Electric utilities need a simple way to protect each pole transformer and branch line, so that one fault does not black out a whole feeder. They want an open drop-out fuse cutout: a fuse and a disconnect switch in one, worked from the ground or a bucket with an insulated hookstick. When the fuse link melts, the fuseholder must drop open by itself, so that a line worker sees from the road which one has blown. The holder must then lift out for a new link.

It hangs outdoors for decades in rain, sleet, sun and frost, without sealing or regular service. We expect to sell 100,000 a year. It is a middle-priced product: cost matters in every piece, but a cutout that fails to open costs the utility more.

It must fit what utilities already own:
- a NEMA type B crossarm bracket with a 1/2 inch bolt, on which the cutout leans 20°, top outward;
- universal button-head links to IEEE C37.42, with 12.7 or 19 mm buttons and leaders up to 6.35 mm;
- interchangeable frames, so the fuseholder is 288 ± 2 mm from its top contact face to the lower end of its tube;
- line conductors of 3.25 to 14.6 mm;
- a portable loadbreak tool that anchors on 9.5 mm round hooks.

| Target | Limit |
|---|---|
| Rating | 15.5 kV, 60 Hz, 100 A |
| Lightning impulse | 110 kV |
| Fault interrupted | 7.1 kA symmetrical |
| Creepage, live to mounting | at least 200 mm |
| Height along the insulator | at most 450 mm |
| Mass | at most 7.5 kg |
| Pull at the hookstick to open | 50 to 200 N |
| Standing pull on the link | at most 45 N |
| Blown holder hangs open by | at least 120° |
| Conductor pull; loadbreak tool pull | 200 N each |
| Fault recoil at the lower end | 1 kN upward, no yielding |

# The design

**What the brief loads**

1. **Recoil governs the frame.** The 1 kN acts at the hinge, far in front of the mounting bolt. The other mechanical loads are 200 N or less. Heat governs the conductors, and the link's 45 N limit governs the release.

**Holding two live ends off one bracket**

2. **One insulator, held at its middle.** Each half insulates one live end from the bracket, and both halves in series insulate the open gap. Two separate posts on a steel channel would need four cemented ends and the channel. One body needs three sockets.

3. **Porcelain with sheds.** Two plain 200 mm runs and a 55 mm mounting band already make 455 mm, over the height limit. Four sheds each side, up to 90 mm across at 18.7 mm pitch, fold the path into a 298 mm body. A polymer body would be lighter, but its surface can track and age in the sun, and the mass limit does not demand it.

4. **Forged steel inserts, cemented in.** Porcelain cannot take a thread or a tight fit. Each 20 mm shank stands in a 28 mm cavity with 4 mm of cement round it. Buried beads and recesses hold against pull and twist even if the cement does not stick. The mounting shank goes 65 mm deep, the end shanks 42 mm. At the mounting knee the recoil gives 1,000 × 179.5 / 785 = 229 MPa in S355 steel. At the mounting bolt hole a pad 13.5 mm thick would see 1,000 × 207 / (18 × 13.5² / 6) = 379 MPa, and about 420 MPa with the forging draft taken off, against a yield of 355. The pad is therefore 16 mm thick: 420 × (13.5 / 16)² = 299 MPa.

**Making the holder let go by itself**

5. **A toggle at the lower end.** The cap sits 2.5 mm deep in a sprung dome, so that wind and vibration do not open it. A rigid holder would stay there: even 2 kg leaning 20° pushes outward with under 7 N. So the tube's lower ferrule is pinned to the trunnion at 21.5 mm in front of its axis and 18.5 mm above. When the toggle folds 28°, that pin comes down about 12 mm. The contact leaf follows only 5 mm, so the cap comes free.

6. **The link's leader locks the toggle.** A sprung flipper carries two catches in front of a tooth on the lower ferrule. The taut leader runs under the flipper and holds it up. When the element melts, the flipper swings 90°, frees the tooth and jerks the leader down the tube. Its spring gives about 0.44 N·m; at a lever of 30.5 × sin 38° = 19 mm, the link feels 23 N. The catches slope 23° to offset friction. Greased, the slope adds to the pull, to about 40 N by estimate.

7. **Gas leaves downward only.** The glass-epoxy tube has an arc-quenching fibre liner, 12.7 mm in bore. A solid cap shuts its top, because a vent there would blow hot gas at the live upper contact. The price is the recoil.

8. **Cams take the recoil.** The trunnion's stubs lie in open pockets, so that the holder can be hung and lifted out. Two 16 mm radius cams run under shoulders on the hinge until the holder is 110° open. They stop the rise after less than 1.5 mm.

**Keeping 100 A cool in the open air**

9. **Copper carries, steel presses.** The upper leaf is 38 × 1.52 mm chromium copper, silvered: 100 / 47.7 mm² = 2.1 A/mm² beside its screw hole. A stainless coil spring adds 5.06 N/mm × 15 mm = 76 N. Below, two fingers share the current at 100 / 36.5 = 2.7 A/mm², with stainless leaves behind them. Steel springs alone would heat and lose force.

10. **A steel hood** keeps sleet off the upper contact and backs its spring. The upper terminal has a dimple that passes through the hood and bears on the leaf, so no current has to cross galvanised steel.

11. **Bronze castings for hinge, trunnion and ferrules.** They need pockets, cams and sockets in one piece; hinge and trunnion also carry current. Built up from sheet, each would be several pieces, and hinge and trunnion would have joints in the current path.

12. **One jaw for all conductors.** Its shallow vee takes 3.25 to 7 mm, its deep one up to 14.6 mm. A half-round dome and a slot let it rock onto a single conductor.

**Stick and tool**

13. **A pull ring with a 32.6 mm opening** is cast on the upper ferrule, and a lifting ring on the trunnion. The loadbreak hooks are one bent 9.5 mm rod, welded to a steel bracket. They also steer the closing holder, and their cross piece stops it.

**Making 100,000 a year**

- Insulator: pressed from wet clay in a split mould, bored green, glazed, fired once. Needs round edges and loose fits.
- Inserts: drop forged with 7° draft, drilled, galvanised.
- Hood and lower terminal: blanked and die formed. Leaf, fingers, bracket, upper terminal and flipper: progressive or multi-slide tools. One thickness per piece; bend radii to suit the metal.
- Hinge, trunnion, ferrules, jaws, keepers: sand cast with 1 to 2° draft. Only the working faces of the first three families are machined; the jaws are not, and the keepers get a broached square hole.
- Cap: turned from hexagon bar. Guide rivet: cold headed. Springs: coiled.
- Tube: glass wound on the liner, so the two need no fit.
- Bought: fuse link, bolts, nuts, washers, rivets, spring pins.

**Putting it together**

1. Fixture the three inserts in the porcelain and pour the cement.
2. Weld the hooks to their bracket, then galvanise.
3. Rivet hood, spring and leaf together.
4. Rivet fingers and backup leaves to the hinge. Bolt it and the lower terminal to the bottom insert; fit the lower connector.
5. Bond and pin the ferrules to the tube in a jig. Add trunnion, springs and flipper.
6. Thread the link in from the top, screw on the cap, lead the leader round the flipper and clamp it.
7. Put the hook bracket and its bolt on the top insert, hang the holder and swing it shut.
8. Screw the upper contact down over the cap, which lines it up. Add the upper terminal, tighten the nut on the top bolt and fit the upper connector.

**Check against the brief**

| Target | Verdict |
|---|---|
| 15.5 kV, 100 A | To be tested, with the temperature rise |
| 110 kV impulse | To be tested; at least 125 mm of air to the mounting metal, by estimate. IEC 60071-2 gives about 190 mm where no test is made, so the shortest path has to be worked out first; if it is too short, the sheds must grow wider, since the holder's fixed length keeps the contacts from moving apart |
| 7.1 kA | To be tested |
| Creepage 200 mm | About 230 mm by estimate; to be measured on fired pieces |
| Height 450 mm | Met: 406 mm |
| Mass 7.5 kg | Met: 6.7 kg |
| Holder 288 ± 2 mm | Met at nominal sizes with link buttons up to 4 mm thick: 286 mm plus the button, so 289 mm with a 3 mm one. Tolerances to fit the 1 mm then left have yet to be set. A cap 1 mm shorter would miss with buttons under 1 mm |
| Opening pull 50 to 200 N | To be tested: about 120 N at the ring before friction; friction may bring that past 200 N, so the dome's slope and the contact spring's force must first be reworked with friction counted |
| Link pull 45 N | About 40 N at a friction of 0.15, more with less friction; not shown until the catch is reworked as below, and tested |
| Drops open by itself, without service | **Missed** with dry, rough catches |
| Decades in rain, sleet, sun and frost | Not shown: the life of zinc, cement and tube paint has to be worked out, and the toggle tested under ice |
| Hangs open 120° | Free to 177°, rests near 140° by estimate; to be tested |
| Bracket, link and loadbreak tool | Met: 14 mm hole for the 1/2 inch bolt, in a pad set at 20°; 9.5 mm hook rod; 11.3 mm seat under the 12.7 mm button; 7 mm between the leader's guide lips |
| Conductors 3.25 to 14.6 mm | Met: the largest lifts the jaw about 12 mm, of 14 mm travel |
| Conductor and tool pull 200 N | Met on paper. Highest is the hook bracket at its square hole: 200 × 139 / 102 = 273 MPa, under 355 |
| Recoil 1 kN, no yielding | Met on paper: 299 MPa at the mounting bolt hole, under 355 |
| Cost | Not costed; pieces, tools and labour have to be priced before release |

The miss: the release depends on grease. With dry, rough catches the flipper may hang, at a friction of roughly 0.45 and up, and nobody will grease it up there. A steeper slope would free it, but would load the greased link more. So the catch's slope, lever and surfaces have still to be worked out together, to let go dry and weathered, yet load the link with at most 45 N when greased; both must be tested before it is sold. The model still has the catch that depends on grease.

Other trade-offs:
- The leader bends round radii of 6 mm at the liner's mouth and 10.5 mm on the flipper, tight for its thickness. It moves only once, when the link blows, but whether its strands stand these bends and it still runs out freely is open. It must be tried with bought links, and the radii enlarged if it fails.
- Nothing locks the closed holder; for safe work it is lifted out and taken away.

design.py (build123d, millimetres) builds the pieces and their assembly, and ends with product, the parts list, where each made piece names the folder of its shop programs. Its other words: bodies: what moves as one, the first standing still; joins: how the copies of a body hold; joints: a tree, each at 0 in the pose drawn; after: joints that move first; holds_by: the pair that keeps a setting, or hand, or load; stops: copies that meet at the end of a range; followers: pushed along until they touch; springs: their two ends; cables: drawn only; order: each copy with the way it comes from, and how far; show: about six seconds of the product at work; stands: false if it is held, hung or bolted down; mounted: what a wall, door or bench holds; comes_out: pulls right out; tube: a soft hose that may be pinched shut; flexes: a piece that bends as the hinge; in_place: wound, tied or threaded where it sits; yearly: how many are made in a year; spec: the ratings, loads, sizes and flows of such a product; turn: leaves its place by turning; tools: tool points with their payload; harnesses: wires and cables with their ends, holds and runs, cut to length. Part 1 of 2:

FILE: design.py
"""Open drop-out fuse cutout, 15.5 kV, 100 A, on a porcelain insulator."""
from functools import cache
from math import asin, atan2, cos, degrees, hypot, radians, sin, sqrt, tan

from build123d import *


# Insulator; heights are measured from its lower end
BODY_Z, BODY_L, HEAD_R, SHED_R, CORE_R, NECK_R = 60, 298, 40, 45, 30, 33
SHED_PITCH, LOWER_SHED, UPPER_SHED, BAND = 18.7, 64, 187, (122, 177)
MOUTH_D, MOUTH_X, MOUTH_IN, MOUTH_R, RIM_R = 46, 14, 10, 20, 2
CAVITY_D, END_IN, MOUNT_IN = 28, 32, 55  # depths from the cement's top to the centre of the round floor
RECESS, BEAD, KEY_TOP = (14, 11), (10, 7.5), 13  # keys of cavity and shank: diameter and distance from the axis

# Inserts: a round shank, a knee and a flat pad
SHANK_D, TILT, FORGE_DRAFT = 20, 20, 7
KNEE_X, END_OUT, PAD_W, PAD_R, TOP_PAD, BOTTOM_PAD, BOTTOM_PAD_L = 32, 16, 24, 4, 14.5, 9.5, 43
MOUNT_X, MOUNT_Z, MOUNT_OUT, MOUNT_L, MOUNT_W, MOUNT_T = -72, 207.5, 30, 48, 32, 16
MOUNT_HOLE, MOUNT_HOLE_AT = 14, 29  # NEMA type B crossarm bracket, 1/2 inch bolt
BOLT_X, BOLT_HOLE = 60, 11  # M10
SQUARE_HOLE, BRACKET_SQUARE = 10.6, 11  # for a GB/T 12 neck, and for a galvanised ISO 8678 one
TOP_PAD_L, SCREW_X, SCREW_D, SCREW_HOLE, SCREW_L = 59, 22, 6, 6.6, 22  # a screw clamps the hood, and keeps the upper contact from turning
PAD_SUNK, KEYWAY_Y = 2.5, 11.65  # a keyway for the pad does so for the hinge
TOP_INSERT = (END_OUT, END_IN, (TOP_PAD_L, PAD_W, PAD_R), TOP_PAD / 2, TOP_PAD / 2)
BOTTOM_INSERT = (END_OUT, END_IN, (BOTTOM_PAD_L, PAD_W, PAD_R), BOTTOM_PAD / 2 + PAD_SUNK, BOTTOM_PAD / 2)
MOUNTING_INSERT = (MOUNT_OUT, MOUNT_IN, (MOUNT_L, MOUNT_W, 14), 9.5, MOUNT_T - 9.5)
FRAME_HOLES, MOUNTING_HOLES = [(BOLT_HOLE, BOLT_X - KNEE_X)], [(MOUNT_HOLE, MOUNT_HOLE_AT)]
TOP_TAPS = [(SCREW_D, BOLT_X + SCREW_X - KNEE_X)]

# Fuseholder, measured from the trunnion's axis
PIVOT, LEAN, CAST_DRAFT, STOCK = Vector(118, 0, 27.5), 1.8, 1, 1.5
HOLDER = Pos(PIVOT) * Rot(0, -LEAN, 0)
HOLDER_L, TUBE_X, TUBE_Z, TUBE_L, TUBE_D = 289, 52, -3, 249, 25.4  # with a 3 mm button; interchangeable holders are 286 to 290 long
TUBE_BORE, LINER_D, BORE_D, GLUE_GAP = 17.6, 17.55, 12.7, 0.1  # the glass is wound on the liner, with a film of resin between
BELL_R, BELL_FLARE = 6, 2  # the taut leader leaves the liner over a bell mouth
BELL_L = sqrt(BELL_R**2 - (BELL_R - BELL_FLARE) ** 2)
SOCKET_D, SOCKET_L = TUBE_D + 2 * GLUE_GAP, 30
LABEL_Z, LABEL_H, LABEL_T, LABEL_WRAP = 50, 41, 0.15, 220
FERRULE_D, FERRULE_L, NECK_L = 32, 35.5, 18
NECK_BORE = 11.3  # seats the 12.7 and 19 mm buttons of IEEE C37.42 links
THREAD_D, THREAD_PITCH, THREAD_L = 22, 1.5, 15
UNDERCUT_D, UNDERCUT_W = 22.4, 3  # lets the cap run down onto the thinnest button
RING_AT, RING_R, RING_WIRE = (45, 0, -5.5), 19, 5.4
DOWEL_D, DOWEL_L, DOWEL_IN, DOWEL_Z, BOSS_Y = 3, 5, 11, 15, 17
DOWEL_HOLE = 4  # a jig sets the ferrules, and their epoxy fills the tube's wider holes round the pins
BUTTON_D, BUTTON_T, SHEATH_D, SHEATH_L, LEADER_D = 19, 3, 9, 130, 5.7  # IEEE C37.42 universal link
SHEATH_BORE, CRIMP_D, CRIMP_L, CRIMP_IN = 7.4, 7.2, 15, 35  # a sleeve, free in the sheath, crimps the element to the leader
MELT = 62  # once the element melts, flipper, toggle and gas drive sleeve and leader down the sheath
CAP_AF, CAP_L, CAP_HEX, HEX_LAND, CROWN_D, CROWN_R = 25.4, 27, 17, 0.3, 22, 3
RELIEF_D, RELIEF_H = 10, 1.5  # clears the guide rivet, so that the cap bears on silver only
FERRULE_Z, CAP_Z = TUBE_Z + TUBE_L - SOCKET_L, TUBE_Z + HOLDER_L - CAP_L
BUTTON_Z = FERRULE_Z + FERRULE_L + NECK_L
CAP_BORE_L = BUTTON_Z + BUTTON_T - CAP_Z
CAP_THREAD_L = CAP_BORE_L - UNDERCUT_W

# Toggle: trunnion, lower ferrule and flipper; widths named _Y are half widths
TOGGLE_X, TOGGLE_Z, TOGGLE_PIN, TOGGLE_HOLE = 21.5, 18.5, 6, 6.2
FLIPPER_PIN, PIN_WALL, PIN_HEAD, FLIPPER_HOLE = 7.938, 0.9, 11.5, 8.2  # 5/16 inch tube
SLEEVE_Z, TAB_RISE, ARM_Y, FORK_Y, FORK_X, FORK_Z = (5.5, 28), 14, 14, 9.5, 35, 10
STUB_D, STUB_Y, BARREL_R, BARREL_Y, BLOCK_Y, BLOCK_Z = 15.6, 38, 10, 29.5, 14.5, 27
LOOP, LOOP_T, LOOP_EYE, EYE_R = Pos(9, 0, 60) * Rot(0, 48, 0), 5, 15.5, 10  # LOOP lies in the lifting ring's front slope
LOBE_X, LOBE_Z, LOBE_Y, LOBE_END, LOBE_R, LAND_R = -20.5, 6, 15, 21.5, 4.5, 30  # the fingers press above the axis, and so help the drop
LAND = Rot(0, LEAN, 0) * Pos(LOBE_X + LAND_R, 0, LOBE_Z)  # the axis of the lobes' milled faces
CAM_R, CAM_Y = 16, 28.5  # two cams run under the hinge's shoulders until the holder is 110 degrees open
LUG_R, LUG_Y, STOP_X, TOOTH_X, TOOTH_Z, TOOTH_ROOT = 7, 8.7, 10, 14.5, -1, 5
CATCH_Z, CATCH_SLOPE = (-2, 3.5), 23  # the slope offsets the tooth's friction
SLOT_Y, SLOT_Z, SLIT_W, SLIT_X, SLIT_Z = 12, 9, 6.35, 14, 23.5
CLAMP_X, CLAMP_Z, CLAMP_TAP, CLAMP_DRILL = -13, (SLOT_Z + BLOCK_Z) / 2, 17, 20  # the cable bolt stands in the middle of its seat
ENTRY_C, ENTRY_Y = 1.5, 8  # a chamfer leads the leader onto that seat
TAIL_T, TAIL_W, TAIL_R, TAIL_LEAN, TAIL_WRAP, TAIL_IN, TAIL_OUT = 4.5, 6.3, 7.25, 10, 225, 10, 8  # the leader's end as the bolt flattens it
CABLE_BOLT_L = 16  # its washer seats before its tip meets the thread's end, so it clamps the thinnest leader
NICHE_X, NICHE_Y, NICHE_Z, NICHE_R = (-9, 2), 7, 11.5, SLIT_W / 2  # a niche in the slot's roof takes the thrown flipper's tail
FLIPPER_T, FLIPPER_R, FLIPPER_Y, FLIPPER_TIP, EAR_R = 1.21, 1.3, 11.7, 27, 7
# The flipper's web runs out in a saddle at each end: the nose ends in a curl, and the tail keeps the leader off the spring
SADDLE_R, SADDLE_W, SADDLE_FLAT, NOSE_X, NOSE_WRAP, NOSE_CURL, REAR_WRAP = 10.5, 12, 1.3, 30.5, 38, 100, 80
LANCE_W, LANCE_X = 1.6, 1  # two slots part the tail from the heel
CHANNEL_X, CHANNEL_L, CHANNEL_W, CHANNEL_H = 16, 14, 7, 2.5  # two lips guide IEEE C37.42 leaders, 6.35 across at most to 100 A
FLIPPER_WEB = FLIPPER_T - SADDLE_R
FLIP, FOLD, HANG, SWING = 90, 28, 140, 177  # on its leaning bracket the open holder hangs near HANG
HEEL_X = -SLOT_Z  # after its quarter turn, the flipper's heel stops on the slot's roof
STEM_X = TOGGLE_X + (FORK_X - TOGGLE_X) * cos(radians(FOLD)) - (SLEEVE_Z[1] - TOGGLE_Z) * sin(radians(FOLD))  # the ring's stem stops the toggle
# Torsion springs: wire, coil radius, whole turns, leg lengths, how far from the axis the tips bear, and the angle between those faces
FLIPPER_COIL = (1.7, 6.2, 9, (8, 26), (SLOT_Z, -FLIPPER_WEB - 0.1), 180)
ASSIST_COIL = (1.2, 4.2, 3, (9, 14), (SLIT_Z - TOGGLE_Z, FORK_X - TOGGLE_X), 90)
COIL_GAP, FLIPPER_WIND, ASSIST_WIND = 0.3, -120, -45  # each is wound so many degrees short of how it sits

# Hinge, measured from the trunnion's axis
HINGE_BACK, HINGE_TOP, HINGE_KINK, HINGE_WALL, HOOK_R, RIB_H = -70, 41.5, -31, 5, 17, 3
BACK_Y, CHEEK_Y, POCKET_D, TOP_STOCK = 17.5, 30.5, 15.875, 2.5
PLATE_T, SEAT_END, SEAT_Y, SEAT_R, BACKUP_SEAT = 9, -32, 16.5, 8, 12.7
GAP_X, GAP_Y = -40, 15  # a gap in the plate passes the thrown flipper
SHOULDER_X, SHOULDER_Y, SHOULDER_Z, CAM_GAP = (-16.5, -10.5), 24, 10, 1  # they hold the stubs down, and take the recoil
FINGER_T, FINGER_W, FINGER_R, FINGER_Y, FINGER_BACK, FINGER_END = 1.52, 12, 2, 21, -44, 1
BACKUP_T, BACKUP_R, BACKUP_CORNER = 0.76, 3.1, 5.5
FINGER_SET, BACKUP_SET = -1.5, -5  # free, they stand so many degrees nearer the lobes
RIVET_D, RIVET_HOLE, RIVET_X = 4, 4.2, (-38, -30)
PLATE_FRONT, PLATE_UNDER = LOBE_X - FINGER_T - FINGER_R, HINGE_TOP - PLATE_T
RIVET_GRIP = PLATE_T + BACKUP_T + FINGER_T
HINGE_Z = PIVOT.Z + HINGE_TOP

# Upper contact; lengths are measured from the frame bolt
HOOD_Z, HOOD_T, HOOD_R, HOOD_W, HOOD_BACK, HOOD_FRONT = 354, 1.9, 2, 50, -19, 131
HOOD_SIDE = [(HOOD_BACK, 25, 5), (80, 25, 60), (HOOD_FRONT, 16, 7)]
LEAF_T, LEAF_W, LEAF_R, LEAF_KNEE, DOME_D, DOME_H = 1.52, 38, 6, 42, 16, 3.7
BRACKET_T, BRACKET_W, BRACKET_R, BRACKET_FACE = 4.76, 38, 7.5, 74.5
ROD_D, ROD_Z, ROD_BENDS = 9.525, 274, (20, 12, 12, 20)
HORN = [(0, 21, 0), (82, 34, 6), (52, 43, 39)]
SPRING_D, SPRING_WIRE, SPRING_COILS, SPRING_FREE = 34, 2.8, 3.5, 53
WELL_D, WELL_H, LEAF_DROP = 16, 5, 5  # the well centres the spring and sinks the rivet's head
GUIDE_D, GUIDE_HOLE, GUIDE_HEAD, GUIDE_TAIL, PEENED = 6, 7.5, (12, 1.8), 4, (6.5, 1.1)
TOP_KNEE_Z = HOOD_Z - HOOD_T - LEAF_T - TOP_PAD / 2
TOUCH_R = CROWN_D / 2 - CROWN_R * (1 - sqrt(0.5))  # the circle on which the cap touches the dome
SEAT = (HOLDER * Pos(TUBE_X, 0, CAP_Z + CAP_L - CROWN_D / 2)).position
DOME_X, LEAF_Z = SEAT.X - BOLT_X, SEAT.Z + 2 * TOUCH_R - DOME_D / 2 - DOME_H + LEAF_T
SPRING_L = HOOD_Z - HOOD_T - LEAF_Z
GUIDE_L = HOOD_Z - WELL_H + LEAF_DROP - LEAF_Z - DOME_H

# Terminals and parallel-groove connectors for conductors of 3.25 to 14.6 mm
TERMINAL_T, TERMINAL_W, TERMINAL_R, UPPER_X, LOWER_X = 3.42, 32, 3.5, 39.5, 41
LOWER_R = 7  # the lower terminal is hard bronze, which needs wider bends
CRADLE = [(-11.5, 6, 6), (-3, 14, 2.5), (-7, 18, 0), (3, 18, 0)]  # a notch in its tail passes the tube's end and catches the ferrule's tab
UPPER_STUD_Z, LOWER_STUD_Z, SPARE_HOLE, SPARE_BELOW = 391, 30, 4.5, 14
DIMPLE_D, DIMPLE_H, DIMPLE_HOLE, TOE_NOTCH = 20, 2.5, 25, 11  # the dimple stands proud of the galvanised hood
KEEPER_T, KEEPER_X, KEEPER_TAIL, KEEPER_DRAFT = 4, (-19.5, 23), 7, 2
LOW_LIP, HIGH_LIP, LIP_T, TAB_X, TAB_W, TAB_T = 8.5, 16, 2.5, (-23.5, 28), 12, 4.5
JAW_R, JAW_W, JAW_L, JAW_H, JAW_FLAT, JAW_EDGE, JAW_TRAVEL = 16.5, 31, 30, 14.5, 8, 3, 14
GROOVE_X, GROOVE_DEPTHS, GROOVE_SLOPE = 12.5, (2.2, 4), 30  # two vees; conductors over 7 mm go in the deep one
JAW_SLOT, JAW_SLOT_X = (10.5, 11.5), 1.5  # on its dome and slot the jaw rocks down onto a single conductor
WASHER_T, NUT_H, NUT_TURNS, STUD_L, TOP_BOLT_L, BOTTOM_BOLT_L = 2.2, 8.4, 18, 50, 40, 40
SHORT_NECK, FULL_NECK = (22, 5, 4), (21.3, 5.6, 6)  # carriage bolts' heads and necks; the full neck also keys the keeper
CONICAL_T = 2.5

# Bent strips: corner radii, and middle lines as (x, z)
SMALL_CORNER, CORNER, LEAF_CORNER = 2, 3, 7
UPPER_UPRIGHT, LOWER_UPRIGHT = (x - BOLT_X - TERMINAL_T / 2 for x in (UPPER_X, LOWER_X))
FOOT_Z, UPPER_FOOT_Z = HINGE_Z - PLATE_T, HOOD_Z - HOOD_T + DIMPLE_H
UPPER_PATH = [(21, TERMINAL_T / 2), (UPPER_UPRIGHT, TERMINAL_T / 2), (UPPER_UPRIGHT, 51.5)]
LOWER_PATH = [(12, -TERMINAL_T / 2), (LOWER_UPRIGHT, -TERMINAL_T / 2), (LOWER_UPRIGHT, TERMINAL_T / 2 - FOOT_Z), (0, TERMINAL_T / 2 - FOOT_Z)]
LEAF_PATH = [(x, z - LEAF_T / 2) for x, z in ((-16, 0), (LEAF_KNEE, 0), (DOME_X - 19, -SPRING_L), (DOME_X + 21, -SPRING_L), (DOME_X + 43, 15 - SPRING_L))]
BRACKET_PATH = [(-16, -BRACKET_T / 2), (45, -BRACKET_T / 2), (BRACKET_FACE - BRACKET_T / 2, -22.5), (BRACKET_FACE - BRACKET_T / 2, -69)]
# The fingers lie directly on the hinge's plate, and their steel backup leaves under it
FINGER_PATH = [(FINGER_BACK, HINGE_TOP + FINGER_T / 2), (LOBE_X - FINGER_T / 2, HINGE_TOP + FINGER_T / 2), (LOBE_X - FINGER_T / 2, FINGER_END)]
BACKUP_X = LOBE_X - FINGER_T - BACKUP_T / 2
BACKUP_PATH = [(FINGER_BACK, PLATE_UNDER - BACKUP_T / 2), (BACKUP_X, PLATE_UNDER - BACKUP_T / 2), (BACKUP_X, FINGER_END + 3)]
ROD_PATH = [(x, -y, z) for x, y, z in HORN[::-1]] + HORN
# The flipper's cheek, from the web's rear end: heel, ear, a notch for the tooth, catch and nose
CATCH_ROOT, CATCH_TIP = (TOOTH_X + (z - TOOTH_Z) * tan(radians(CATCH_SLOPE)) for z in CATCH_Z)
BEND_Z = FLIPPER_WEB + FLIPPER_R
FLIPPER_SIDE = [(HEEL_X, BEND_Z, 0), (HEEL_X, -4, 1.5), (-4.5, EAR_R, 6), (EAR_R, EAR_R, 6), (EAR_R + 0.5, CATCH_Z[0], 1.5), (CATCH_ROOT, CATCH_Z[0], 0.8),
                (CATCH_TIP, CATCH_Z[1], 0.8), (FLIPPER_TIP - 5, CATCH_Z[1], 2), (FLIPPER_TIP, -0.7, 1.5), (FLIPPER_TIP, BEND_Z, 0)]

TOP_SHANK = Pos(KNEE_X, 0, TOP_KNEE_Z) * Rot(0, -TILT, 0)
BOTTOM_SHANK = Pos(KNEE_X, 0, HINGE_Z + BOTTOM_PAD / 2) * Rot(180, -TILT, 0)
MOUNT_SHANK = Pos(MOUNT_X, 0, MOUNT_Z) * Rot(0, 0, 180)
CAVITIES = [shank * Pos(-out, 0, 0) * Rot(0, 90, 0) for shank, out in ((TOP_SHANK, END_OUT), (BOTTOM_SHANK, END_OUT), (MOUNT_SHANK, MOUNT_OUT))]
CONNECTORS = [Pos(x - TERMINAL_T, 0, z) * Rot(0, -90, turn) for x, z, turn in ((UPPER_X, UPPER_STUD_Z, 90), (LOWER_X, LOWER_STUD_Z, 0))]
UP, DOWN = (Align.CENTER, Align.CENTER, Align.MIN), (Align.CENTER, Align.CENTER, Align.MAX)
ALONG_X, ALONG_Y = (0, 90, 0), (-90, 0, 0)


def outline(corners):
    """A face through corners (x, y, radius)."""
    with BuildSketch() as face:
        with BuildLine():
            FilletPolyline([c[:2] for c in corners], radius=[c[2] for c in corners], close=True)
        make_face()
    return face.sketch


def drafted(side, half, edge=0):
    """A side view, drawn both ways from the parting plane y = 0, with an edge radius."""
    with BuildPart() as slab:
        with BuildSketch():
            add(side)
        extrude(amount=half, taper=CAST_DRAFT)
        if edge:
            fillet(slab.edges().group_by(Axis.Z)[-1], edge)
        mirror(about=Plane.XY)
    return slab.part.rotate(Axis.X, 90)


def prism(half_plan, z0, z1):
    """An upright prism on a plan that is symmetric about y = 0."""
    with BuildPart() as block:
        with BuildSketch(Plane.XY.offset(z0)):
            add(outline(half_plan + [(x, -y, r) for x, y, r in half_plan[::-1]]))
        extrude(amount=z1 - z0)
    return block.part


def bent(path, t, width, radius, corner):
    """A strip along a middle line, with rounded corners at its ends."""
    with BuildPart() as strip:
        with BuildSketch(Plane.XZ):
            with BuildLine():
                FilletPolyline(path, radius=radius + t / 2)
            trace(line_width=t)
        extrude(amount=width / 2, both=True)
        if corner:
            ends = [(x, y, z) for x, z in (path[0], path[-1]) for y in (-width / 2, width / 2)]
            fillet([strip.edges().sort_by_distance(end)[0] for end in ends], corner)
    return strip.part


def embossed(sheet, place, d, h, t):
    """The sheet with a round boss of 45 degree walls, raised from the face at place."""
    with BuildPart() as boss:
        with BuildSketch(Plane.XZ):
            add(outline([(0, 0, 0), (d / 2 + h, 0, 0), (d / 2, h, 0), (0, h, 0)]))
        revolve(axis=Axis.Z)
    with BuildPart() as formed:
        add(sheet)
        add(place * boss.part)
        add(place * Pos(0, 0, -t) * boss.part, mode=Mode.SUBTRACT)
    return formed.part


def capsule(d, z0, z1, y=0):
    """An upright rod with round ends, whose centres lie at z0 and z1."""
    with BuildPart() as rod:
        with BuildSketch(Plane.YZ):
            SlotCenterPoint((0, (z0 + z1) / 2), (0, z1), d)
            split(bisect_by=Plane.YZ)
        revolve(axis=Axis.Z)
    return Pos(0, y, 0) * rod.part


def keyed(d, depth, out, key):
    """A shank or its cavity, along z; the cement's top is z = 0. A buried key on each side holds against pull and twist."""
    with BuildPart() as rod:
        add(capsule(d, -depth, out))
        for side in (-1, 1):
            add(capsule(key[0], 2 - depth, -KEY_TOP, side * key[1]))
    return rod.part


def shed(z, tip, below=CORE_R, above=CORE_R):
    return [(below, z, 3.5), (tip, z, 3), (tip, z + 6.5, 4), (above, z + 11, 4.5)]


def make_insulator():
    lower, upper = ([z + i * SHED_PITCH for i in range(-1, 4)] for z in (LOWER_SHED, UPPER_SHED))
    with BuildPart() as body:
        with BuildSketch(Plane.XZ):
            add(outline([
                (0, 0, 0), (HEAD_R, 0, 4), (HEAD_R, 35, 4), (NECK_R, 39, 4),
                *shed(lower[0], HEAD_R, below=NECK_R), *shed(lower[1], SHED_R), *shed(lower[2], SHED_R), *shed(lower[3], SHED_R, above=NECK_R),
                (NECK_R, BAND[0] - 1, 4), (SHED_R, BAND[0] + 2, 9), (SHED_R, BAND[1] - 3, 9), (NECK_R, BAND[1] + 2, 4),
                *shed(upper[1], SHED_R, below=NECK_R), *shed(upper[2], SHED_R), *shed(upper[3], SHED_R), *shed(upper[4], HEAD_R, above=NECK_R),
                (NECK_R, 259, 4), (HEAD_R, 262, 4), (HEAD_R - 1, BODY_L - 2, 12), (15, BODY_L, 80), (0, BODY_L, 0)]))
        revolve(axis=Axis.Z)
        for z, r in ((MOUTH_IN, -MOUTH_D / 2), (BODY_L - MOUTH_IN, MOUTH_D / 2)):
            with BuildSketch(Plane.XZ), Locations((MOUTH_X, z)):
                add(outline([(0, 0, 0), (0, r, MOUTH_R), (HEAD_R, r, 0), (HEAD_R, 0, 0)]))
            revolve(axis=Axis((0, 0, z), (1, 0, 0)), mode=Mode.SUBTRACT)
            fillet(body.edges(Select.NEW), RIM_R)
        for cavity, depth in zip(CAVITIES, (END_IN, END_IN, MOUNT_IN)):
            add(Pos(0, 0, -BODY_Z) * cavity * keyed(CAVITY_D, depth, HEAD_R, RECESS), mode=Mode.SUBTRACT)
    return body.part


def half_pad(length, width, corner, height):
    with BuildPart() as pad:
        with BuildSketch():
            add(outline([(-6, -6, 4), (8, -width / 2, 12), (length, -width / 2, corner), (length, width / 2, corner), (8, width / 2, 12), (-6, 6, 4)]))
        extrude(amount=height, taper=FORGE_DRAFT)
        fillet(pad.edges().group_by(Axis.Z)[-1], 1.5)
    return pad.part


def forged_insert(out, depth, pad, above, below):
    """The knee is the origin, and the pad runs along x."""
    with BuildPart() as insert:
        add(half_pad(*pad, above))
        add(half_pad(*pad, below), rotation=(180, 0, 0))
        add(Rot(0, -TILT, 0) * Pos(-out, 0, 0) * Rot(ALONG_X) * keyed(SHANK_D, depth, out, BEAD))
    return insert.part


def drilled_insert(sizes, holes):
    with BuildPart() as insert:
        add(forged_insert(*sizes))
        for d, x in holes:
            with Locations((x, 0, 0)):
                Hole(d / 2)
    return insert.part


def make_top_insert():
    return drilled_insert(TOP_INSERT, FRAME_HOLES + TOP_TAPS)


def make_bottom_insert():
    return drilled_insert(BOTTOM_INSERT, FRAME_HOLES)


def make_mounting_insert():
    return drilled_insert(MOUNTING_INSERT, MOUNTING_HOLES)


def make_cement(depth=END_IN):
    with BuildPart() as plug:
        add(keyed(CAVITY_D, depth, END_OUT, RECESS))
        add(keyed(SHANK_D, depth, END_OUT, BEAD), mode=Mode.SUBTRACT)
        split(bisect_by=Plane.XY, keep=Keep.BOTTOM)
    return plug.part


def make_mounting_cement():
    return make_cement(MOUNT_IN)


def hood_form(wall):
    """The room inside the hood, grown by wall. The hood lies on its back."""
    y, z, r = HOOD_W / 2 - HOOD_T + wall, HOOD_T - wall, WELL_D / 2 - wall * tan(radians(22.5))
    with BuildPart() as form:
        with BuildSketch(Plane.YZ.offset(HOOD_BACK - 10)):
            add(outline([(-y, 30, 0), (-y, z, HOOD_R + wall), (y, z, HOOD_R + wall), (y, 30, 0)]))
        extrude(amount=HOOD_FRONT - HOOD_BACK + 20)
        with BuildSketch(Plane.XZ), Locations((DOME_X, z)):
            add(outline([(0, -1, 0), (SPRING_D / 2, -1, 0), (SPRING_D / 2, 0, 0), (r + WELL_H, 0, HOOD_R + wall), (r, WELL_H, HOOD_R + z), (0, WELL_H, 0)]))
        revolve(axis=Axis((DOME_X, 0, 0), (0, 0, 1)), mode=Mode.SUBTRACT)
    return form.part


def make_hood():
    with BuildPart() as hood:
        add(hood_form(HOOD_T))
        add(hood_form(0), mode=Mode.SUBTRACT)
        with BuildSketch(Plane.XZ):
            add(outline([(HOOD_BACK, -1, 0), *HOOD_SIDE, (HOOD_FRONT, -1, 0)]))
        extrude(amount=HOOD_W, both=True, mode=Mode.INTERSECT)
        Hole(DIMPLE_HOLE / 2)
        with Locations((SCREW_X, 0, 0)):
            Hole(SCREW_HOLE / 2)
        with Locations((DOME_X, 0, 0)):
            Hole(GUIDE_HOLE / 2)
    return hood.part


def make_contact_leaf():
    with BuildPart() as leaf:
        add(embossed(bent(LEAF_PATH, LEAF_T, LEAF_W, LEAF_R, LEAF_CORNER), Pos(DOME_X, 0, -SPRING_L), DOME_D, DOME_H, LEAF_T))
        Hole(BOLT_HOLE / 2)
        with Locations((SCREW_X, 0, 0)):
            Hole(SCREW_HOLE / 2)
        with Locations((DOME_X, 0, 0)):
            Hole(RIVET_HOLE / 2)
    return leaf.part


def make_contact_spring():
    return ring(SPRING_D, SPRING_D - 2 * SPRING_WIRE, SPRING_L)


def make_guide_rivet(peened=True):
    with BuildPart() as rivet:
        Cylinder(GUIDE_D / 2, GUIDE_L, align=UP)
        with Locations((0, 0, GUIDE_L)):
            Cylinder(GUIDE_HEAD[0] / 2, GUIDE_HEAD[1], align=UP)
        Cylinder(GUIDE_TAIL / 2, LEAF_T, align=DOWN)
        d = PEENED[0] if peened else GUIDE_TAIL
        with Locations((0, 0, -LEAF_T)):
            Cylinder(d / 2, PEENED[1] * (PEENED[0] / d) ** 2, align=DOWN)
    return rivet.part


def square_punch(size=SQUARE_HOLE):
    """The hole for a carriage bolt's neck."""
    with BuildPart() as punch:
        with BuildSketch():
            RectangleRounded(size, size, 1)
        extrude(amount=BRACKET_T + 1, both=True)
    return punch.part


def make_hook_bracket():
    with BuildPart() as bracket:
        add(bent(BRACKET_PATH, BRACKET_T, BRACKET_W, BRACKET_R, CORNER))
        add(square_punch(BRACKET_SQUARE), mode=Mode.SUBTRACT)
        with Locations((SCREW_X, 0, 0)):
            Hole(SCREW_HOLE / 2)
    return bracket.part


def make_hooks():
    with BuildPart() as hooks:
        with BuildLine() as path:
            FilletPolyline(ROD_PATH, radius=ROD_BENDS)
        with BuildSketch(Plane(ROD_PATH[0], z_dir=Vector(ROD_PATH[1]) - Vector(ROD_PATH[0]))):
            Circle(ROD_D / 2)
        sweep(path=path.wire())
    return hooks.part


def terminal(path, radius, stud_z):
    with BuildPart() as strap:
        add(bent(path, TERMINAL_T, TERMINAL_W, radius, CORNER))
        with Locations(Pos(path[1][0], 0, stud_z) * Rot(ALONG_X)):
            add(square_punch(), mode=Mode.SUBTRACT)
            with Locations((SPARE_BELOW, 0)):
                Hole(SPARE_HOLE / 2, TERMINAL_T)
    return strap.part


def make_upper_terminal():
    """Its dimple passes through the hood and takes the bolt's whole force to the contact leaf. The hood screw's head keys its toe."""
    with BuildPart() as strap:
        add(embossed(terminal(UPPER_PATH, TERMINAL_R, UPPER_STUD_Z - UPPER_FOOT_Z), Rot(180, 0, 0), DIMPLE_D, DIMPLE_H, TERMINAL_T))
        Hole(BOLT_HOLE / 2)
        with Locations((SCREW_X, 0, 0)):
            Hole(TOE_NOTCH / 2)
    return strap.part


def make_lower_terminal():
    """Its tail is the spring buffer for the falling fuseholder."""
    with BuildPart() as strap:
        add(terminal(LOWER_PATH, LOWER_R, LOWER_STUD_Z - FOOT_Z))
        Hole(BOLT_HOLE / 2, 2 * TERMINAL_T)
        add(prism(CRADLE, -FOOT_Z - 1, 2 * TERMINAL_T - FOOT_Z), mode=Mode.SUBTRACT)
    return strap.part


def keeper_block(xs, ys, height, edge):
    with BuildPart() as block:
        with BuildSketch(), Locations((xs[0], ys[0])):
            Rectangle(xs[1] - xs[0], ys[1] - ys[0], align=Align.MIN)
        extrude(amount=height, taper=KEEPER_DRAFT)
        fillet(block.edges().filter_by(Axis.X).group_by(Axis.Z)[-1], edge)
    return block.part


def cast_keeper():
    """The connector's base: its lips shut the conductors in and keep the jaw from turning."""
    (left, right), ends = KEEPER_X, (-JAW_L / 2, JAW_L / 2)
    with BuildPart() as keeper:
        add(keeper_block((left, right / 2), ends, LOW_LIP, JAW_EDGE))
        add(keeper_block((0, right), ends, HIGH_LIP, JAW_EDGE))
        with BuildSketch(Plane.XZ):
            add(outline([(left + LIP_T + 0.2, HIGH_LIP, 0), (left + LIP_T + 0.6, KEEPER_T, 2), (right - LIP_T - 1, KEEPER_T, 7), (right - LIP_T - 0.5, HIGH_LIP, 0)]))
        extrude(amount=JAW_L, both=True, mode=Mode.SUBTRACT)
        add(keeper_block((left + 1, right - 1), (0, ends[1] + KEEPER_TAIL), KEEPER_T, 1))
        for xs in ((TAB_X[0], left + 2), (right - 2, TAB_X[1])):
            add(keeper_block(xs, (-TAB_W / 2, TAB_W / 2), TAB_T, 1))
    return keeper.part


def make_keeper():
    with BuildPart() as keeper:
        add(cast_keeper())
        add(square_punch(), mode=Mode.SUBTRACT)
    return keeper.part


def jaw_slot():
    with BuildPart() as slot:
        with BuildSketch(), Locations((JAW_SLOT_X, 0)):
            SlotCenterToCenter(*JAW_SLOT)
        extrude(amount=2 * JAW_H, both=True)
    return slot.part


def make_jaw():
    """A half-round dome, with a flat for the lock washer and a vee under each edge."""
    proud = JAW_SLOT[1] / 2 * tan(radians(CAST_DRAFT))  # flat and sole bear at the slot's edges
    top, flank, half = JAW_H + proud, tan(radians(GROOVE_SLOPE)), JAW_W / 2
    shallow, deep = ([(half, top, 0), (half, depth - (half - GROOVE_X) * flank, 0.8), (GROOVE_X, depth, 1.2), (GROOVE_X - depth / flank, -proud, 1.5)] for depth in GROOVE_DEPTHS)
    with BuildSketch() as dome, Locations((0, top - sqrt(JAW_R**2 - JAW_FLAT**2 / 4))):
        Circle(JAW_R)
    with BuildPart() as jaw:
        add(drafted(dome.sketch, JAW_L / 2, JAW_EDGE))
        add(drafted(outline(deep + [(-x, z, r) for x, z, r in shallow[::-1]]), JAW_L / 2 + 1), mode=Mode.INTERSECT)
        add(jaw_slot(), mode=Mode.SUBTRACT)
    return jaw.part


def hinge_plan(wall, front=50):
    """Half the plan of the room between the cheeks, widened by wall."""
    return [(HINGE_BACK - 30, BACK_Y + wall, 0), (HINGE_BACK - 1, BACK_Y + wall, 0), (HINGE_KINK, CHEEK_Y + wall, 20 + wall), (front, CHEEK_Y + wall, 0)]


def hinge_room():
    with BuildPart() as room:
        add(prism(hinge_plan(0), -60, PLATE_UNDER - STOCK))
        fillet(room.edges().group_by(Axis.Z)[-1], 2)
        add(prism([(GAP_X, GAP_Y, 2), (PLATE_FRONT, GAP_Y, 0), (PLATE_FRONT, CHEEK_Y, 0), (45, CHEEK_Y, 0)], 0, 80))
    return room.part


@cache
def cast_hinge():
    top, r = HINGE_TOP + TOP_STOCK, POCKET_D / 2 - TOP_STOCK
    side = outline([(HINGE_BACK, top, 0), (HINGE_BACK, 30, 4), (-42, 15, 60), (-7.5, -HOOK_R, HOOK_R), (HOOK_R, -HOOK_R, HOOK_R - 2),
                    (HOOK_R - 2.5, 25, 2.4), (r + 3.5, 25, 2.4), (r, -r, r - 0.5), (-r, -r, r - 0.5), (-r - 3, 20, 20), (-r - 3, top, 4)])
    slab = drafted(side, CHEEK_Y + HINGE_WALL + RIB_H, 1.5)
    with BuildPart() as rib:
        with BuildSketch(Plane.XZ):
            add(outline([(HINGE_BACK - 5, 50, 0), (-4, -5, 0), (4, 30, 0), (30, 30, 0), (30, -30, 0), (HINGE_BACK - 5, -30, 0)]))
        extrude(amount=2 * CHEEK_Y, both=True)
        add(prism([(HINGE_BACK, BACK_Y + 3, 0), (HINGE_KINK + 5, CHEEK_Y + HINGE_WALL + 2 * RIB_H, 0), (40, 2 * CHEEK_Y, 0)], -30, 30), mode=Mode.INTERSECT)
    with BuildPart() as shoulders:
        x0, x1 = SHOULDER_X
        with BuildSketch(Plane.XY.offset(SHOULDER_Z)):
            add(outline([(x0, SHOULDER_Y, 1.5), (x1, SHOULDER_Y, 1.5), (x1, CHEEK_Y + 1, 0), (x0 - 4, CHEEK_Y + 1, 0), (x0 - 4, CHEEK_Y, 0), (x0, CHEEK_Y, 2)]))
        extrude(amount=top)
        mirror(about=Plane.XZ)
        Cylinder(CAM_R + CAM_GAP, 4 * CHEEK_Y, rotation=ALONG_Y, mode=Mode.SUBTRACT)
    with BuildPart() as hinge:
        add(prism(hinge_plan(HINGE_WALL), -40, 60))
        add(rib.part)
        add(hinge_room(), mode=Mode.SUBTRACT)
        add(shoulders.part)
        add(slab, mode=Mode.INTERSECT)
    return hinge.part


def make_hinge():
    with BuildPart() as hinge:
        add(cast_hinge())
        split(bisect_by=Plane.XY.offset(HINGE_TOP), keep=Keep.BOTTOM)
        with BuildSketch(Plane.XZ):
            SlotCenterPoint((0, HINGE_TOP), (0, 0), POCKET_D)
        extrude(amount=2 * CHEEK_Y, both=True, mode=Mode.SUBTRACT)
        add(prism([(2 * HINGE_BACK, SEAT_Y, 0), (SEAT_END, SEAT_Y, SEAT_R)], 0, PLATE_UNDER), mode=Mode.SUBTRACT)
        with BuildSketch(Plane.XY.offset(PLATE_UNDER)), Locations([((RIVET_X[0] + PLATE_FRONT) / 2, y) for y in (-FINGER_Y, FINGER_Y)]):
            SlotCenterToCenter(PLATE_FRONT - RIVET_X[0], BACKUP_SEAT)
        extrude(amount=-PLATE_T, mode=Mode.SUBTRACT)
        add(prism([(2 * HINGE_BACK, KEYWAY_Y, 0), (SEAT_END, KEYWAY_Y, SEAT_R)], HINGE_TOP - PAD_SUNK, HINGE_TOP), mode=Mode.SUBTRACT)
        with Locations((BOLT_X - PIVOT.X, 0, HINGE_TOP)):
            Hole(BOLT_HOLE / 2)
        with Locations([(x, y, HINGE_TOP) for x in RIVET_X for y in (-FINGER_Y, FINGER_Y)]):
            Hole(RIVET_HOLE / 2)
    return hinge.part


def riveted_leaf(path, t, radius, corner):
    with BuildPart() as leaf:
        add(bent(path, t, FINGER_W, radius, corner))
        with Locations([(x, 0, HINGE_TOP) for x in RIVET_X]):
            Hole(RIVET_HOLE / 2)
    return leaf.part


def make_contact_finger():
    return riveted_leaf(FINGER_PATH, FINGER_T, FINGER_R, SMALL_CORNER)


def make_backup_leaf():
    return riveted_leaf(BACKUP_PATH, BACKUP_T, BACKUP_R, BACKUP_CORNER)


def ring(outer, inner, length):
    with BuildPart() as tube:
        Cylinder(outer / 2, length, align=UP)
        Hole(inner / 2)
    return tube.part


def dowel_places(x, z):
    """Two blind cross pins hold each ferrule, and leave the bore clear."""
    return [Pos(x, 0, z) * Rot(turn, 0, 0) * Pos(0, 0, DOWEL_IN) for turn in (90, -90)]


def tube_dowels():
    return dowel_places(0, TOGGLE_Z - TUBE_Z) + dowel_places(0, TUBE_L - SOCKET_L + DOWEL_Z)


def make_fuse_tube():
    with BuildPart() as tube:
        add(ring(TUBE_D, TUBE_BORE, TUBE_L))
        with Locations(tube_dowels()):
            Cylinder(DOWEL_HOLE / 2, DOWEL_L, align=UP, mode=Mode.SUBTRACT)
    return tube.part


def make_liner():
    with BuildPart() as liner:
        add(ring(LINER_D, BORE_D, TUBE_L))
        with BuildSketch(Plane.XZ):
            with BuildLine():
                bell = RadiusArc((BORE_D / 2 + BELL_FLARE, 0), (BORE_D / 2, BELL_L), BELL_R)
                Polyline(bell @ 1, (0, BELL_L), (0, 0), bell @ 0)
            make_face()
        revolve(axis=Axis.Z, mode=Mode.SUBTRACT)
    return liner.part


def make_label():
    with BuildPart() as label:
        with BuildSketch(Plane.XZ), Locations((TUBE_D / 2, 0)):
            Rectangle(LABEL_T, LABEL_H, align=Align.MIN)
        revolve(axis=Axis.Z, revolution_arc=LABEL_WRAP)
    return label.part


@cache
def cast_upper_ferrule():
    r, neck, shoulder, top = FERRULE_D / 2, THREAD_D / 2 + STOCK, FERRULE_L + STOCK, FERRULE_L + NECK_L + STOCK
    with BuildPart() as ferrule:
        with BuildSketch(Plane.XZ):
            add(outline([(0, -0.2, 0), (-r, 0.3, 1), (-r, shoulder, 1), (-neck, shoulder + 0.5, 2), (-neck, top, 1), (0, top + 0.4, 0)]))
        revolve(axis=Axis.Z)
        with Locations(RING_AT):
            Torus(RING_R, RING_WIRE / 2, rotation=ALONG_Y)
        add(drafted(outline([(14, 1.5, 0), (22, 1.5, 6), (26, -5, 0), (28, 3, 0), (33, 10, 0), (17, 33, 3), (14, 33, 0)]), 1.7))
        add(drafted(outline([(14, 29, 0), (30.5, 7, 0), (34, 10, 0), (17.5, 33.5, 3), (14, 33.5, 0)]), 2.5, 0.7))
        add(drafted(outline([(-5, 6, 4.5), (5, 6, 4.5), (5, 20, 4.5), (-5, 20, 4.5)]), BOSS_Y, 0.8))
    return ferrule.part


def make_upper_ferrule():
    with BuildPart() as ferrule:
        add(cast_upper_ferrule())
        split(bisect_by=Plane.XY.offset(FERRULE_L + NECK_L), keep=Keep.BOTTOM)
        add(Pos(0, 0, FERRULE_L) * ring(2 * FERRULE_D, THREAD_D, NECK_L), mode=Mode.SUBTRACT)
        chamfer(ferrule.edges().sort_by(Axis.Z)[-1], 1)
        Hole(NECK_BORE / 2)
        Hole(SOCKET_D / 2, SOCKET_L)
        with Locations(dowel_places(0, DOWEL_Z)):
            Cylinder(DOWEL_D / 2, BOSS_Y, align=UP, mode=Mode.SUBTRACT)
    return ferrule.part


def make_cap():
    with BuildPart() as cap:
        Cylinder(CROWN_D / 2, CAP_L, align=UP)
        fillet(cap.edges().sort_by(Axis.Z)[-1], CROWN_R)
        add(hexagon(CAP_AF, CAP_HEX))
        Cylinder(THREAD_D / 2, CAP_THREAD_L, align=UP, mode=Mode.SUBTRACT)
        with Locations((0, 0, CAP_THREAD_L)):
            Cylinder(UNDERCUT_D / 2, UNDERCUT_W, align=UP, mode=Mode.SUBTRACT)
        with Locations((0, 0, CAP_L)):
            Hole(RELIEF_D / 2, RELIEF_H)
    return cap.part


@cache
def cast_lower_ferrule():
    (z0, z1), back, knuckle, front = SLEEVE_Z, STOP_X - STOCK, TOGGLE_X - 8, TUBE_X + FERRULE_D / 2
    with BuildPart() as ferrule:
        add(prism([(0, ARM_Y, 0), (TUBE_X, ARM_Y, 0)], -10, 40))
        with Locations((TUBE_X, 0, 0)):
            Cylinder(FERRULE_D / 2, 40, align=UP)
        add(drafted(outline([(back, TOOTH_Z, 1), (TOOTH_X + STOCK, TOOTH_Z, 1), (TOOTH_X + STOCK, TOOTH_ROOT + 1, 2), (TOGGLE_X, FORK_Z + 1, 3),
                             (FORK_X - 4, FORK_Z + 1, 3), (FORK_X + 2, z0, 3), (front + 5, z0, 0), (front + 5, z1, 0),
                             (knuckle, z1, 9), (knuckle, FORK_Z + 3, 3), (back, FORK_Z - 1.5, 2)]), FERRULE_D), mode=Mode.INTERSECT)
        add(drafted(outline([(front - 3, z0 + 1, 2), (front + 1.5, z0 + 1, 2), (front + 4.5, z1, 20), (front + 4.5, z1 + TAB_RISE, 2), (front - 2, z1 + TAB_RISE, 2)]), 5, 1.5))
    return ferrule.part


def make_lower_ferrule():
    with BuildPart() as ferrule:
        add(cast_lower_ferrule())
        split(bisect_by=Plane.YZ.offset(STOP_X))
        add(prism([(TOOTH_X, FERRULE_D, 0), (TOOTH_X + 5, FERRULE_D, 0)], -10, TOOTH_ROOT), mode=Mode.SUBTRACT)
        add(prism([(0, FORK_Y, 0), (FORK_X, FORK_Y, 4.76)], FORK_Z, 40), mode=Mode.SUBTRACT)
        with Locations((TUBE_X, 0, 0)):
            Hole(SOCKET_D / 2)
        with Locations(Pos(TOGGLE_X, 0, TOGGLE_Z) * Rot(ALONG_Y)):
            Hole(TOGGLE_PIN / 2)
        with Locations(dowel_places(TUBE_X, TOGGLE_Z)):
            Cylinder(DOWEL_D / 2, BOSS_Y, align=UP, mode=Mode.SUBTRACT)
    return ferrule.part


def lifting_ring():
    """Two rails that arch forward and meet in a half ring."""
    root, apex, nose = Vector(-10, EYE_R, BLOCK_Z - 4), (LOOP * Pos(0, EYE_R)).position, (LOOP * Pos(LOOP_EYE, EYE_R)).position
    with BuildPart() as loop:
        with BuildLine() as path:
            FilletPolyline(root, apex, nose, radius=9)
        with BuildSketch(Plane(nose, x_dir=(0, 1, 0), z_dir=nose - apex)):
            add(outline([(0, -LOOP_T / 2, 0), (4, -2, 1.7), (4, 2, 1.7), (0, LOOP_T / 2, 0)]))
        end = loop.pending_faces[0]
        sweep(path=path.wire())
        mirror(about=Plane.XZ)
        revolve(end, (LOOP * Pos(LOOP_EYE, 0) * Rot(180, 0, 0)).z_axis, 180)
    return loop.part


@cache
def cast_trunnion():
    back, nose, front = CLAMP_X - STOCK, Vector(LOBE_X - STOCK + LOBE_R, LOBE_Z + 1.5), TOGGLE_X + LUG_R
    with BuildSketch() as lobe:
        SlotCenterPoint(nose / 2, nose, 2 * LOBE_R)
    with BuildSketch() as cam:
        Circle(CAM_R + 2)
        add(outline([(2, -9, 0), (2, 9, 0), (-20, 18, 0), (-20, -18, 0)]), mode=Mode.INTERSECT)
        fillet(cam.vertices(), 1.5)
    with BuildSketch() as barrel:
        Circle(BARREL_R)
    with BuildPart() as trunnion:
        add(drafted(outline([(-8, BLOCK_Z - 3, 0), (STOP_X - 1.5, BLOCK_Z - 3, 0), (1.5, 43, 0)]), EYE_R + 3.5))  # gussets of the lifting ring
        add(prism([(-30, EYE_R + 0.3, 0), (30, EYE_R + 0.3, 0)], 0, 50), mode=Mode.SUBTRACT)
        add(lifting_ring())
        add(drafted(outline([(back, 3, 2), (-6, -7, 3), (STOP_X + STOCK, -3, 3), (STOP_X + STOCK, 6.5, 2), (STOP_X - 1, 10, 3),
                             (STOP_X - 1, BLOCK_Z, 3), (back, BLOCK_Z, 2)]), BLOCK_Y))
        add(drafted(outline([(0, TOGGLE_Z - LUG_R, 0), (front, TOGGLE_Z - LUG_R, LUG_R), (front, BLOCK_Z, LUG_R), (0, BLOCK_Z, 0)]), LUG_Y))
        add(drafted(outline([(STEM_X - 5.5, TOGGLE_Z, 0), (STEM_X, TOGGLE_Z, 1), (STEM_X, 38, 0), (STEM_X - 3.5, 39, 0)]), 3.5))
        add(drafted(lobe.sketch, LOBE_END + STOCK))
        add(drafted(cam.sketch, CAM_Y, 1))
        add(drafted(barrel.sketch, BARREL_Y + STOCK))
        with Locations(Rot(90, 0, 0), Rot(-90, 0, 0)):
            Cone(BARREL_R - 0.2, STUB_D / 2 + 1.2, STUB_Y, align=UP)
    return trunnion.part


def make_trunnion():
    with BuildPart() as trunnion:
        add(cast_trunnion())
        for turn in (90, -90):
            add(Rot(turn, 0, 0) * Pos(0, 0, BARREL_Y) * ring(40, STUB_D, 20), mode=Mode.SUBTRACT)
            add(Rot(turn, 0, 0) * Pos(0, 0, LOBE_END) * ring(60, 2 * CAM_R, 20), mode=Mode.SUBTRACT)
            add(LAND * Rot(turn, 0, 0) * Pos(0, 0, LOBE_Y) * ring(80, 2 * LAND_R, 20), mode=Mode.SUBTRACT)
        add(prism([(-30, SLOT_Y, 0), (30, SLOT_Y, 0)], -20, SLOT_Z), mode=Mode.SUBTRACT)
        add(prism([(x, NICHE_Y, NICHE_R) for x in NICHE_X], 0, NICHE_Z), mode=Mode.SUBTRACT)
        add(prism([(STOP_X, LOBE_Y, 0), (30, LOBE_Y, 0)], -20, SLOT_Z), mode=Mode.SUBTRACT)
        add(prism([(-30, LOBE_Y, 0), (CLAMP_X, LOBE_Y, 6.35)], -20, BLOCK_Z), mode=Mode.SUBTRACT)
        with BuildSketch(Plane.XY.offset(SLOT_Z)), Locations((CLAMP_X - 1, 0)):
            SlotCenterToCenter(2 * ENTRY_Y, 2 * (ENTRY_C + 1), rotation=90)
        extrude(amount=ENTRY_C + 0.5, taper=45, mode=Mode.SUBTRACT)
        with BuildSketch(Plane.XY.offset(SLIT_Z)):
            SlotCenterPoint((TOGGLE_X + LUG_R, 0), (SLIT_X, 0), SLIT_W)
        extrude(amount=-SLIT_Z, mode=Mode.SUBTRACT)
        with Locations(Rot(ALONG_Y)):
            Hole(FLIPPER_HOLE / 2)
        with Locations(Pos(TOGGLE_X, 0, TOGGLE_Z) * Rot(ALONG_Y)):
            Hole(TOGGLE_HOLE / 2)
        with Locations(Pos(CLAMP_X, 0, CLAMP_Z) * Rot(ALONG_X)):
            Hole(4, CLAMP_TAP)
            Hole(3.4, CLAMP_DRILL)
    return trunnion.part


def saddle():
    """The strip that the leader lies on. Its tail is curved about the pivot."""
    r = SADDLE_R - FLIPPER_T / 2
    with BuildPart() as strip:
        with BuildSketch(Plane.XZ):
            with BuildLine():
                rear = CenterArc((0, 0), r, 270 - REAR_WRAP, REAR_WRAP)
                PolarLine(rear @ 0, SADDLE_FLAT, 180 - REAR_WRAP)
                Line((0, -r), (NOSE_X, -r))
                nose = CenterArc((NOSE_X, 0), r, 270, NOSE_WRAP)
                flat = PolarLine(nose @ 1, SADDLE_FLAT, NOSE_WRAP)
                curl = JernArc(flat @ 1, flat % 1, FLIPPER_R + FLIPPER_T / 2, NOSE_CURL)
                PolarLine(curl @ 1, SADDLE_FLAT, NOSE_WRAP + NOSE_CURL)
            trace(line_width=FLIPPER_T)
        extrude(amount=SADDLE_W / 2, both=True)
    return strip.part


def make_flipper():
    """Two cheeks on the pivot, joined by a web that rides on the leader and guides it between two lips."""
    y, z = FLIPPER_Y - FLIPPER_T / 2, FLIPPER_WEB - FLIPPER_T / 2
    with BuildPart() as flipper:
        with BuildSketch(Plane.XZ.offset(FLIPPER_Y)):
            add(outline(FLIPPER_SIDE))
            Circle(FLIPPER_HOLE / 2, mode=Mode.SUBTRACT)
        extrude(amount=FLIPPER_T, dir=(0, 1, 0))
        mirror(about=Plane.XZ)
        with Locations(Pos((HEEL_X + FLIPPER_TIP) / 2, 0, 0) * Rot(0, 0, 90)):
            add(bent([(-y, BEND_Z + 0.5), (-y, z), (y, z), (y, BEND_Z + 0.5)], FLIPPER_T, FLIPPER_TIP - HEEL_X, FLIPPER_R, 0))
        with BuildSketch(Plane.XY.offset(z)):
            Rectangle(-HEEL_X, SADDLE_W + LANCE_W, align=(Align.MAX, Align.CENTER))
            with GridLocations(0, SADDLE_W + LANCE_W, 1, 2):
                SlotCenterPoint((HEEL_X, 0), (LANCE_X, 0), LANCE_W)
        extrude(amount=FLIPPER_T, both=True, mode=Mode.SUBTRACT)
        add(saddle())
        with Locations((CHANNEL_X, 0, -SADDLE_R)):
            with GridLocations(0, CHANNEL_W + 2 * FLIPPER_T + CHANNEL_H, 1, 2):
                Box(CHANNEL_L, CHANNEL_H, FLIPPER_T, align=UP, mode=Mode.SUBTRACT)
            with GridLocations(0, CHANNEL_W + FLIPPER_T, 1, 2):
                Box(CHANNEL_L, FLIPPER_T, CHANNEL_H, align=DOWN)
    return flipper.part


def coil_angles(wire, r, turns, legs, reach, between):
    """How far the first leg splays, and the angle wound."""
    splay = [degrees(asin(h / hypot(r + wire / 2, leg)) - atan2(r + wire / 2, leg)) for leg, h in zip(legs, reach)]
    return splay[0], 360 * turns + between - sum(splay)

def torsion_spring(wire, r, turns, legs, reach, between):
    """Wound about z; the first tip bears toward +x. Gives the spring and its two tips."""
    start, wound = coil_angles(wire, r, turns, legs, reach, between)
    pitch = wire + COIL_GAP
    height = pitch * wound / 360
    first, last = Rot(0, 0, start) * Pos(r, 0, -height / 2), Rot(0, 0, start + wound) * Pos(r, 0, height / 2)
    tips = first * Pos(0, -legs[0], 0), last * Pos(0, legs[1], 0)
    with BuildPart() as spring:
        with BuildLine() as path:
            Line(tips[0].position, first.position)
            add(Helix(pitch, height, r, center=(0, 0, -height / 2), mode=Mode.PRIVATE).rotate(Axis.Z, start))
            Line(last.position, tips[1].position)
        with BuildSketch(tips[0] * Rot(ALONG_Y)):
            Circle(wire / 2)
        sweep(path=path.wire())
    return spring.part, tips


def make_flipper_spring():
    return torsion_spring(*FLIPPER_COIL)[0]


def make_assist_spring():
    return torsion_spring(*ASSIST_COIL)[0]


def make_fuse_link():  # button, terminal and element in their sheath
    with BuildPart() as link:
        Cylinder(BUTTON_D / 2, BUTTON_T, align=UP)
        Cylinder(SHEATH_D / 2, SHEATH_L, align=DOWN)
        with Locations((0, 0, -CRIMP_IN)):
            Cylinder(SHEATH_BORE / 2, SHEATH_L, align=DOWN, mode=Mode.SUBTRACT)
    return link.part


def make_link_sleeve():
    with BuildPart() as sleeve:
        Cylinder(CRIMP_D / 2, CRIMP_L, align=UP)
    return sleeve.part


def make_leader_tail():  # the leader's clockwise turn round the cable bolt, and its trimmed end
    with BuildPart() as tail:
        with BuildLine() as path:
            entry = Line((-TAIL_IN, TAIL_R), (0, TAIL_R))
            turn = JernArc(entry @ 1, entry % 1, TAIL_R, -TAIL_WRAP)
            PolarLine(turn @ 1, TAIL_OUT, -TAIL_WRAP)
        with BuildSketch(Plane.YZ.offset(-TAIL_IN)), Locations((TAIL_R, TAIL_T / 2)):
            RectangleRounded(TAIL_W, TAIL_T, 1.8)
        sweep(path=path.wire())
    return tail.part


def hexagon(af, height):
    with BuildPart() as head:
        Cylinder(0.6 * af, height, align=UP)
        chamfer(head.edges().filter_by(GeomType.CIRCLE), 0.1 * af - HEX_LAND)
        with BuildSketch():
            RegularPolygon(af / 2, 6, major_radius=False)
        extrude(amount=height, mode=Mode.INTERSECT)
    return head.part


def make_nut():
    with BuildPart() as nut:
        add(hexagon(16, NUT_H))
        Hole(5)
    return nut.part


def make_hex_bolt(d, length, af, head):
    with BuildPart() as bolt:
        Cylinder(d / 2, length, align=DOWN)
        chamfer(bolt.edges().sort_by(Axis.Z)[0], 0.6)
        add(hexagon(af, head))
    return bolt.part


def make_carriage_bolt(length, head_d, head_h, neck):
    r = (head_d**2 / 4 + head_h**2) / (2 * head_h)
    with BuildPart() as bolt:
        with Locations((0, 0, head_h - r)):
            Sphere(r)
        split(bisect_by=Plane.XY)
        with BuildSketch():
            RectangleRounded(10.1, 10.1, 1)
        extrude(amount=-neck)
        Cylinder(5, length, align=DOWN)
        chamfer(bolt.edges().sort_by(Axis.Z)[0], 0.9)
    return bolt.part


def make_hood_screw():
    with BuildPart() as screw:
        Cylinder(SCREW_D / 2, SCREW_L, align=DOWN)
        chamfer(screw.edges().sort_by(Axis.Z)[0], 0.6)
        Cylinder(5.25, 3.3, align=UP)
        fillet(screw.edges().sort_by(Axis.Z)[-1], 2.8)
        with BuildSketch(Plane.XY.offset(1.2)):
            RegularPolygon(2, 6, major_radius=False)
        extrude(amount=3, mode=Mode.SUBTRACT)
    return screw.part


def make_lock_washer():
    with BuildPart() as washer:
        add(ring(18.1, 10.2, WASHER_T))
        with Locations(Pos(9, 0, WASHER_T / 2) * Rot(30, 0, 0)):
            Box(9, 0.5, 4 * WASHER_T, mode=Mode.SUBTRACT)
    return washer.part


def make_spring_pin(d, length):
    with BuildPart() as pin:
        Cylinder(d / 2 + 0.02, length)  # sprung against its hole
        chamfer(pin.edges().filter_by(GeomType.CIRCLE), 0.08 * d)
        Hole(0.3 * d)
        with Locations((d / 2, 0, 0)):
            Box(d, 0.12 * d, length, mode=Mode.SUBTRACT)
    return pin.part


def make_flipper_pin():
    """A tube that slides in freely; its ends are then rolled over."""
    with BuildPart() as pin:
        Cylinder(FLIPPER_PIN / 2, 2 * STUB_Y)
        with Locations([(0, 0, side * (STUB_Y + PIN_WALL / 2)) for side in (-1, 1)]):
            Cylinder(PIN_HEAD / 2, PIN_WALL)
        Hole(FLIPPER_PIN / 2 - PIN_WALL)
        ends = pin.edges().group_by(Axis.Z)
        fillet(ends[0] + ends[-1], 0.8 * PIN_WALL)
    return pin.part


def make_rivet():
    with BuildPart() as rivet:
        with Locations((0, 0, -1.35)):
            Sphere(3.75)
        split(bisect_by=Plane.XY)
        mirror(about=Plane.XY.offset(-RIVET_GRIP / 2))
        Cylinder(RIVET_D / 2, RIVET_GRIP, align=DOWN)
    return rivet.part


TOGGLE = HOLDER * Pos(TOGGLE_X, 0, TOGGLE_Z)
CLAMP = HOLDER * Pos(CLAMP_X, 0, CLAMP_Z) * Rot(0, -90, 0)
CRIMP, TAIL = HOLDER * Pos(TUBE_X, 0, BUTTON_Z - CRIMP_IN - CRIMP_L), CLAMP * Rot(0, 0, TAIL_LEAN)
FLIPPER_SPRING, ASSIST_SPRING = HOLDER * Rot(90, 0, 90), TOGGLE * Rot(-90, 0, -90)
TOP_SEAT = Pos(BOLT_X, 0, HOOD_Z - HOOD_T + TERMINAL_T)
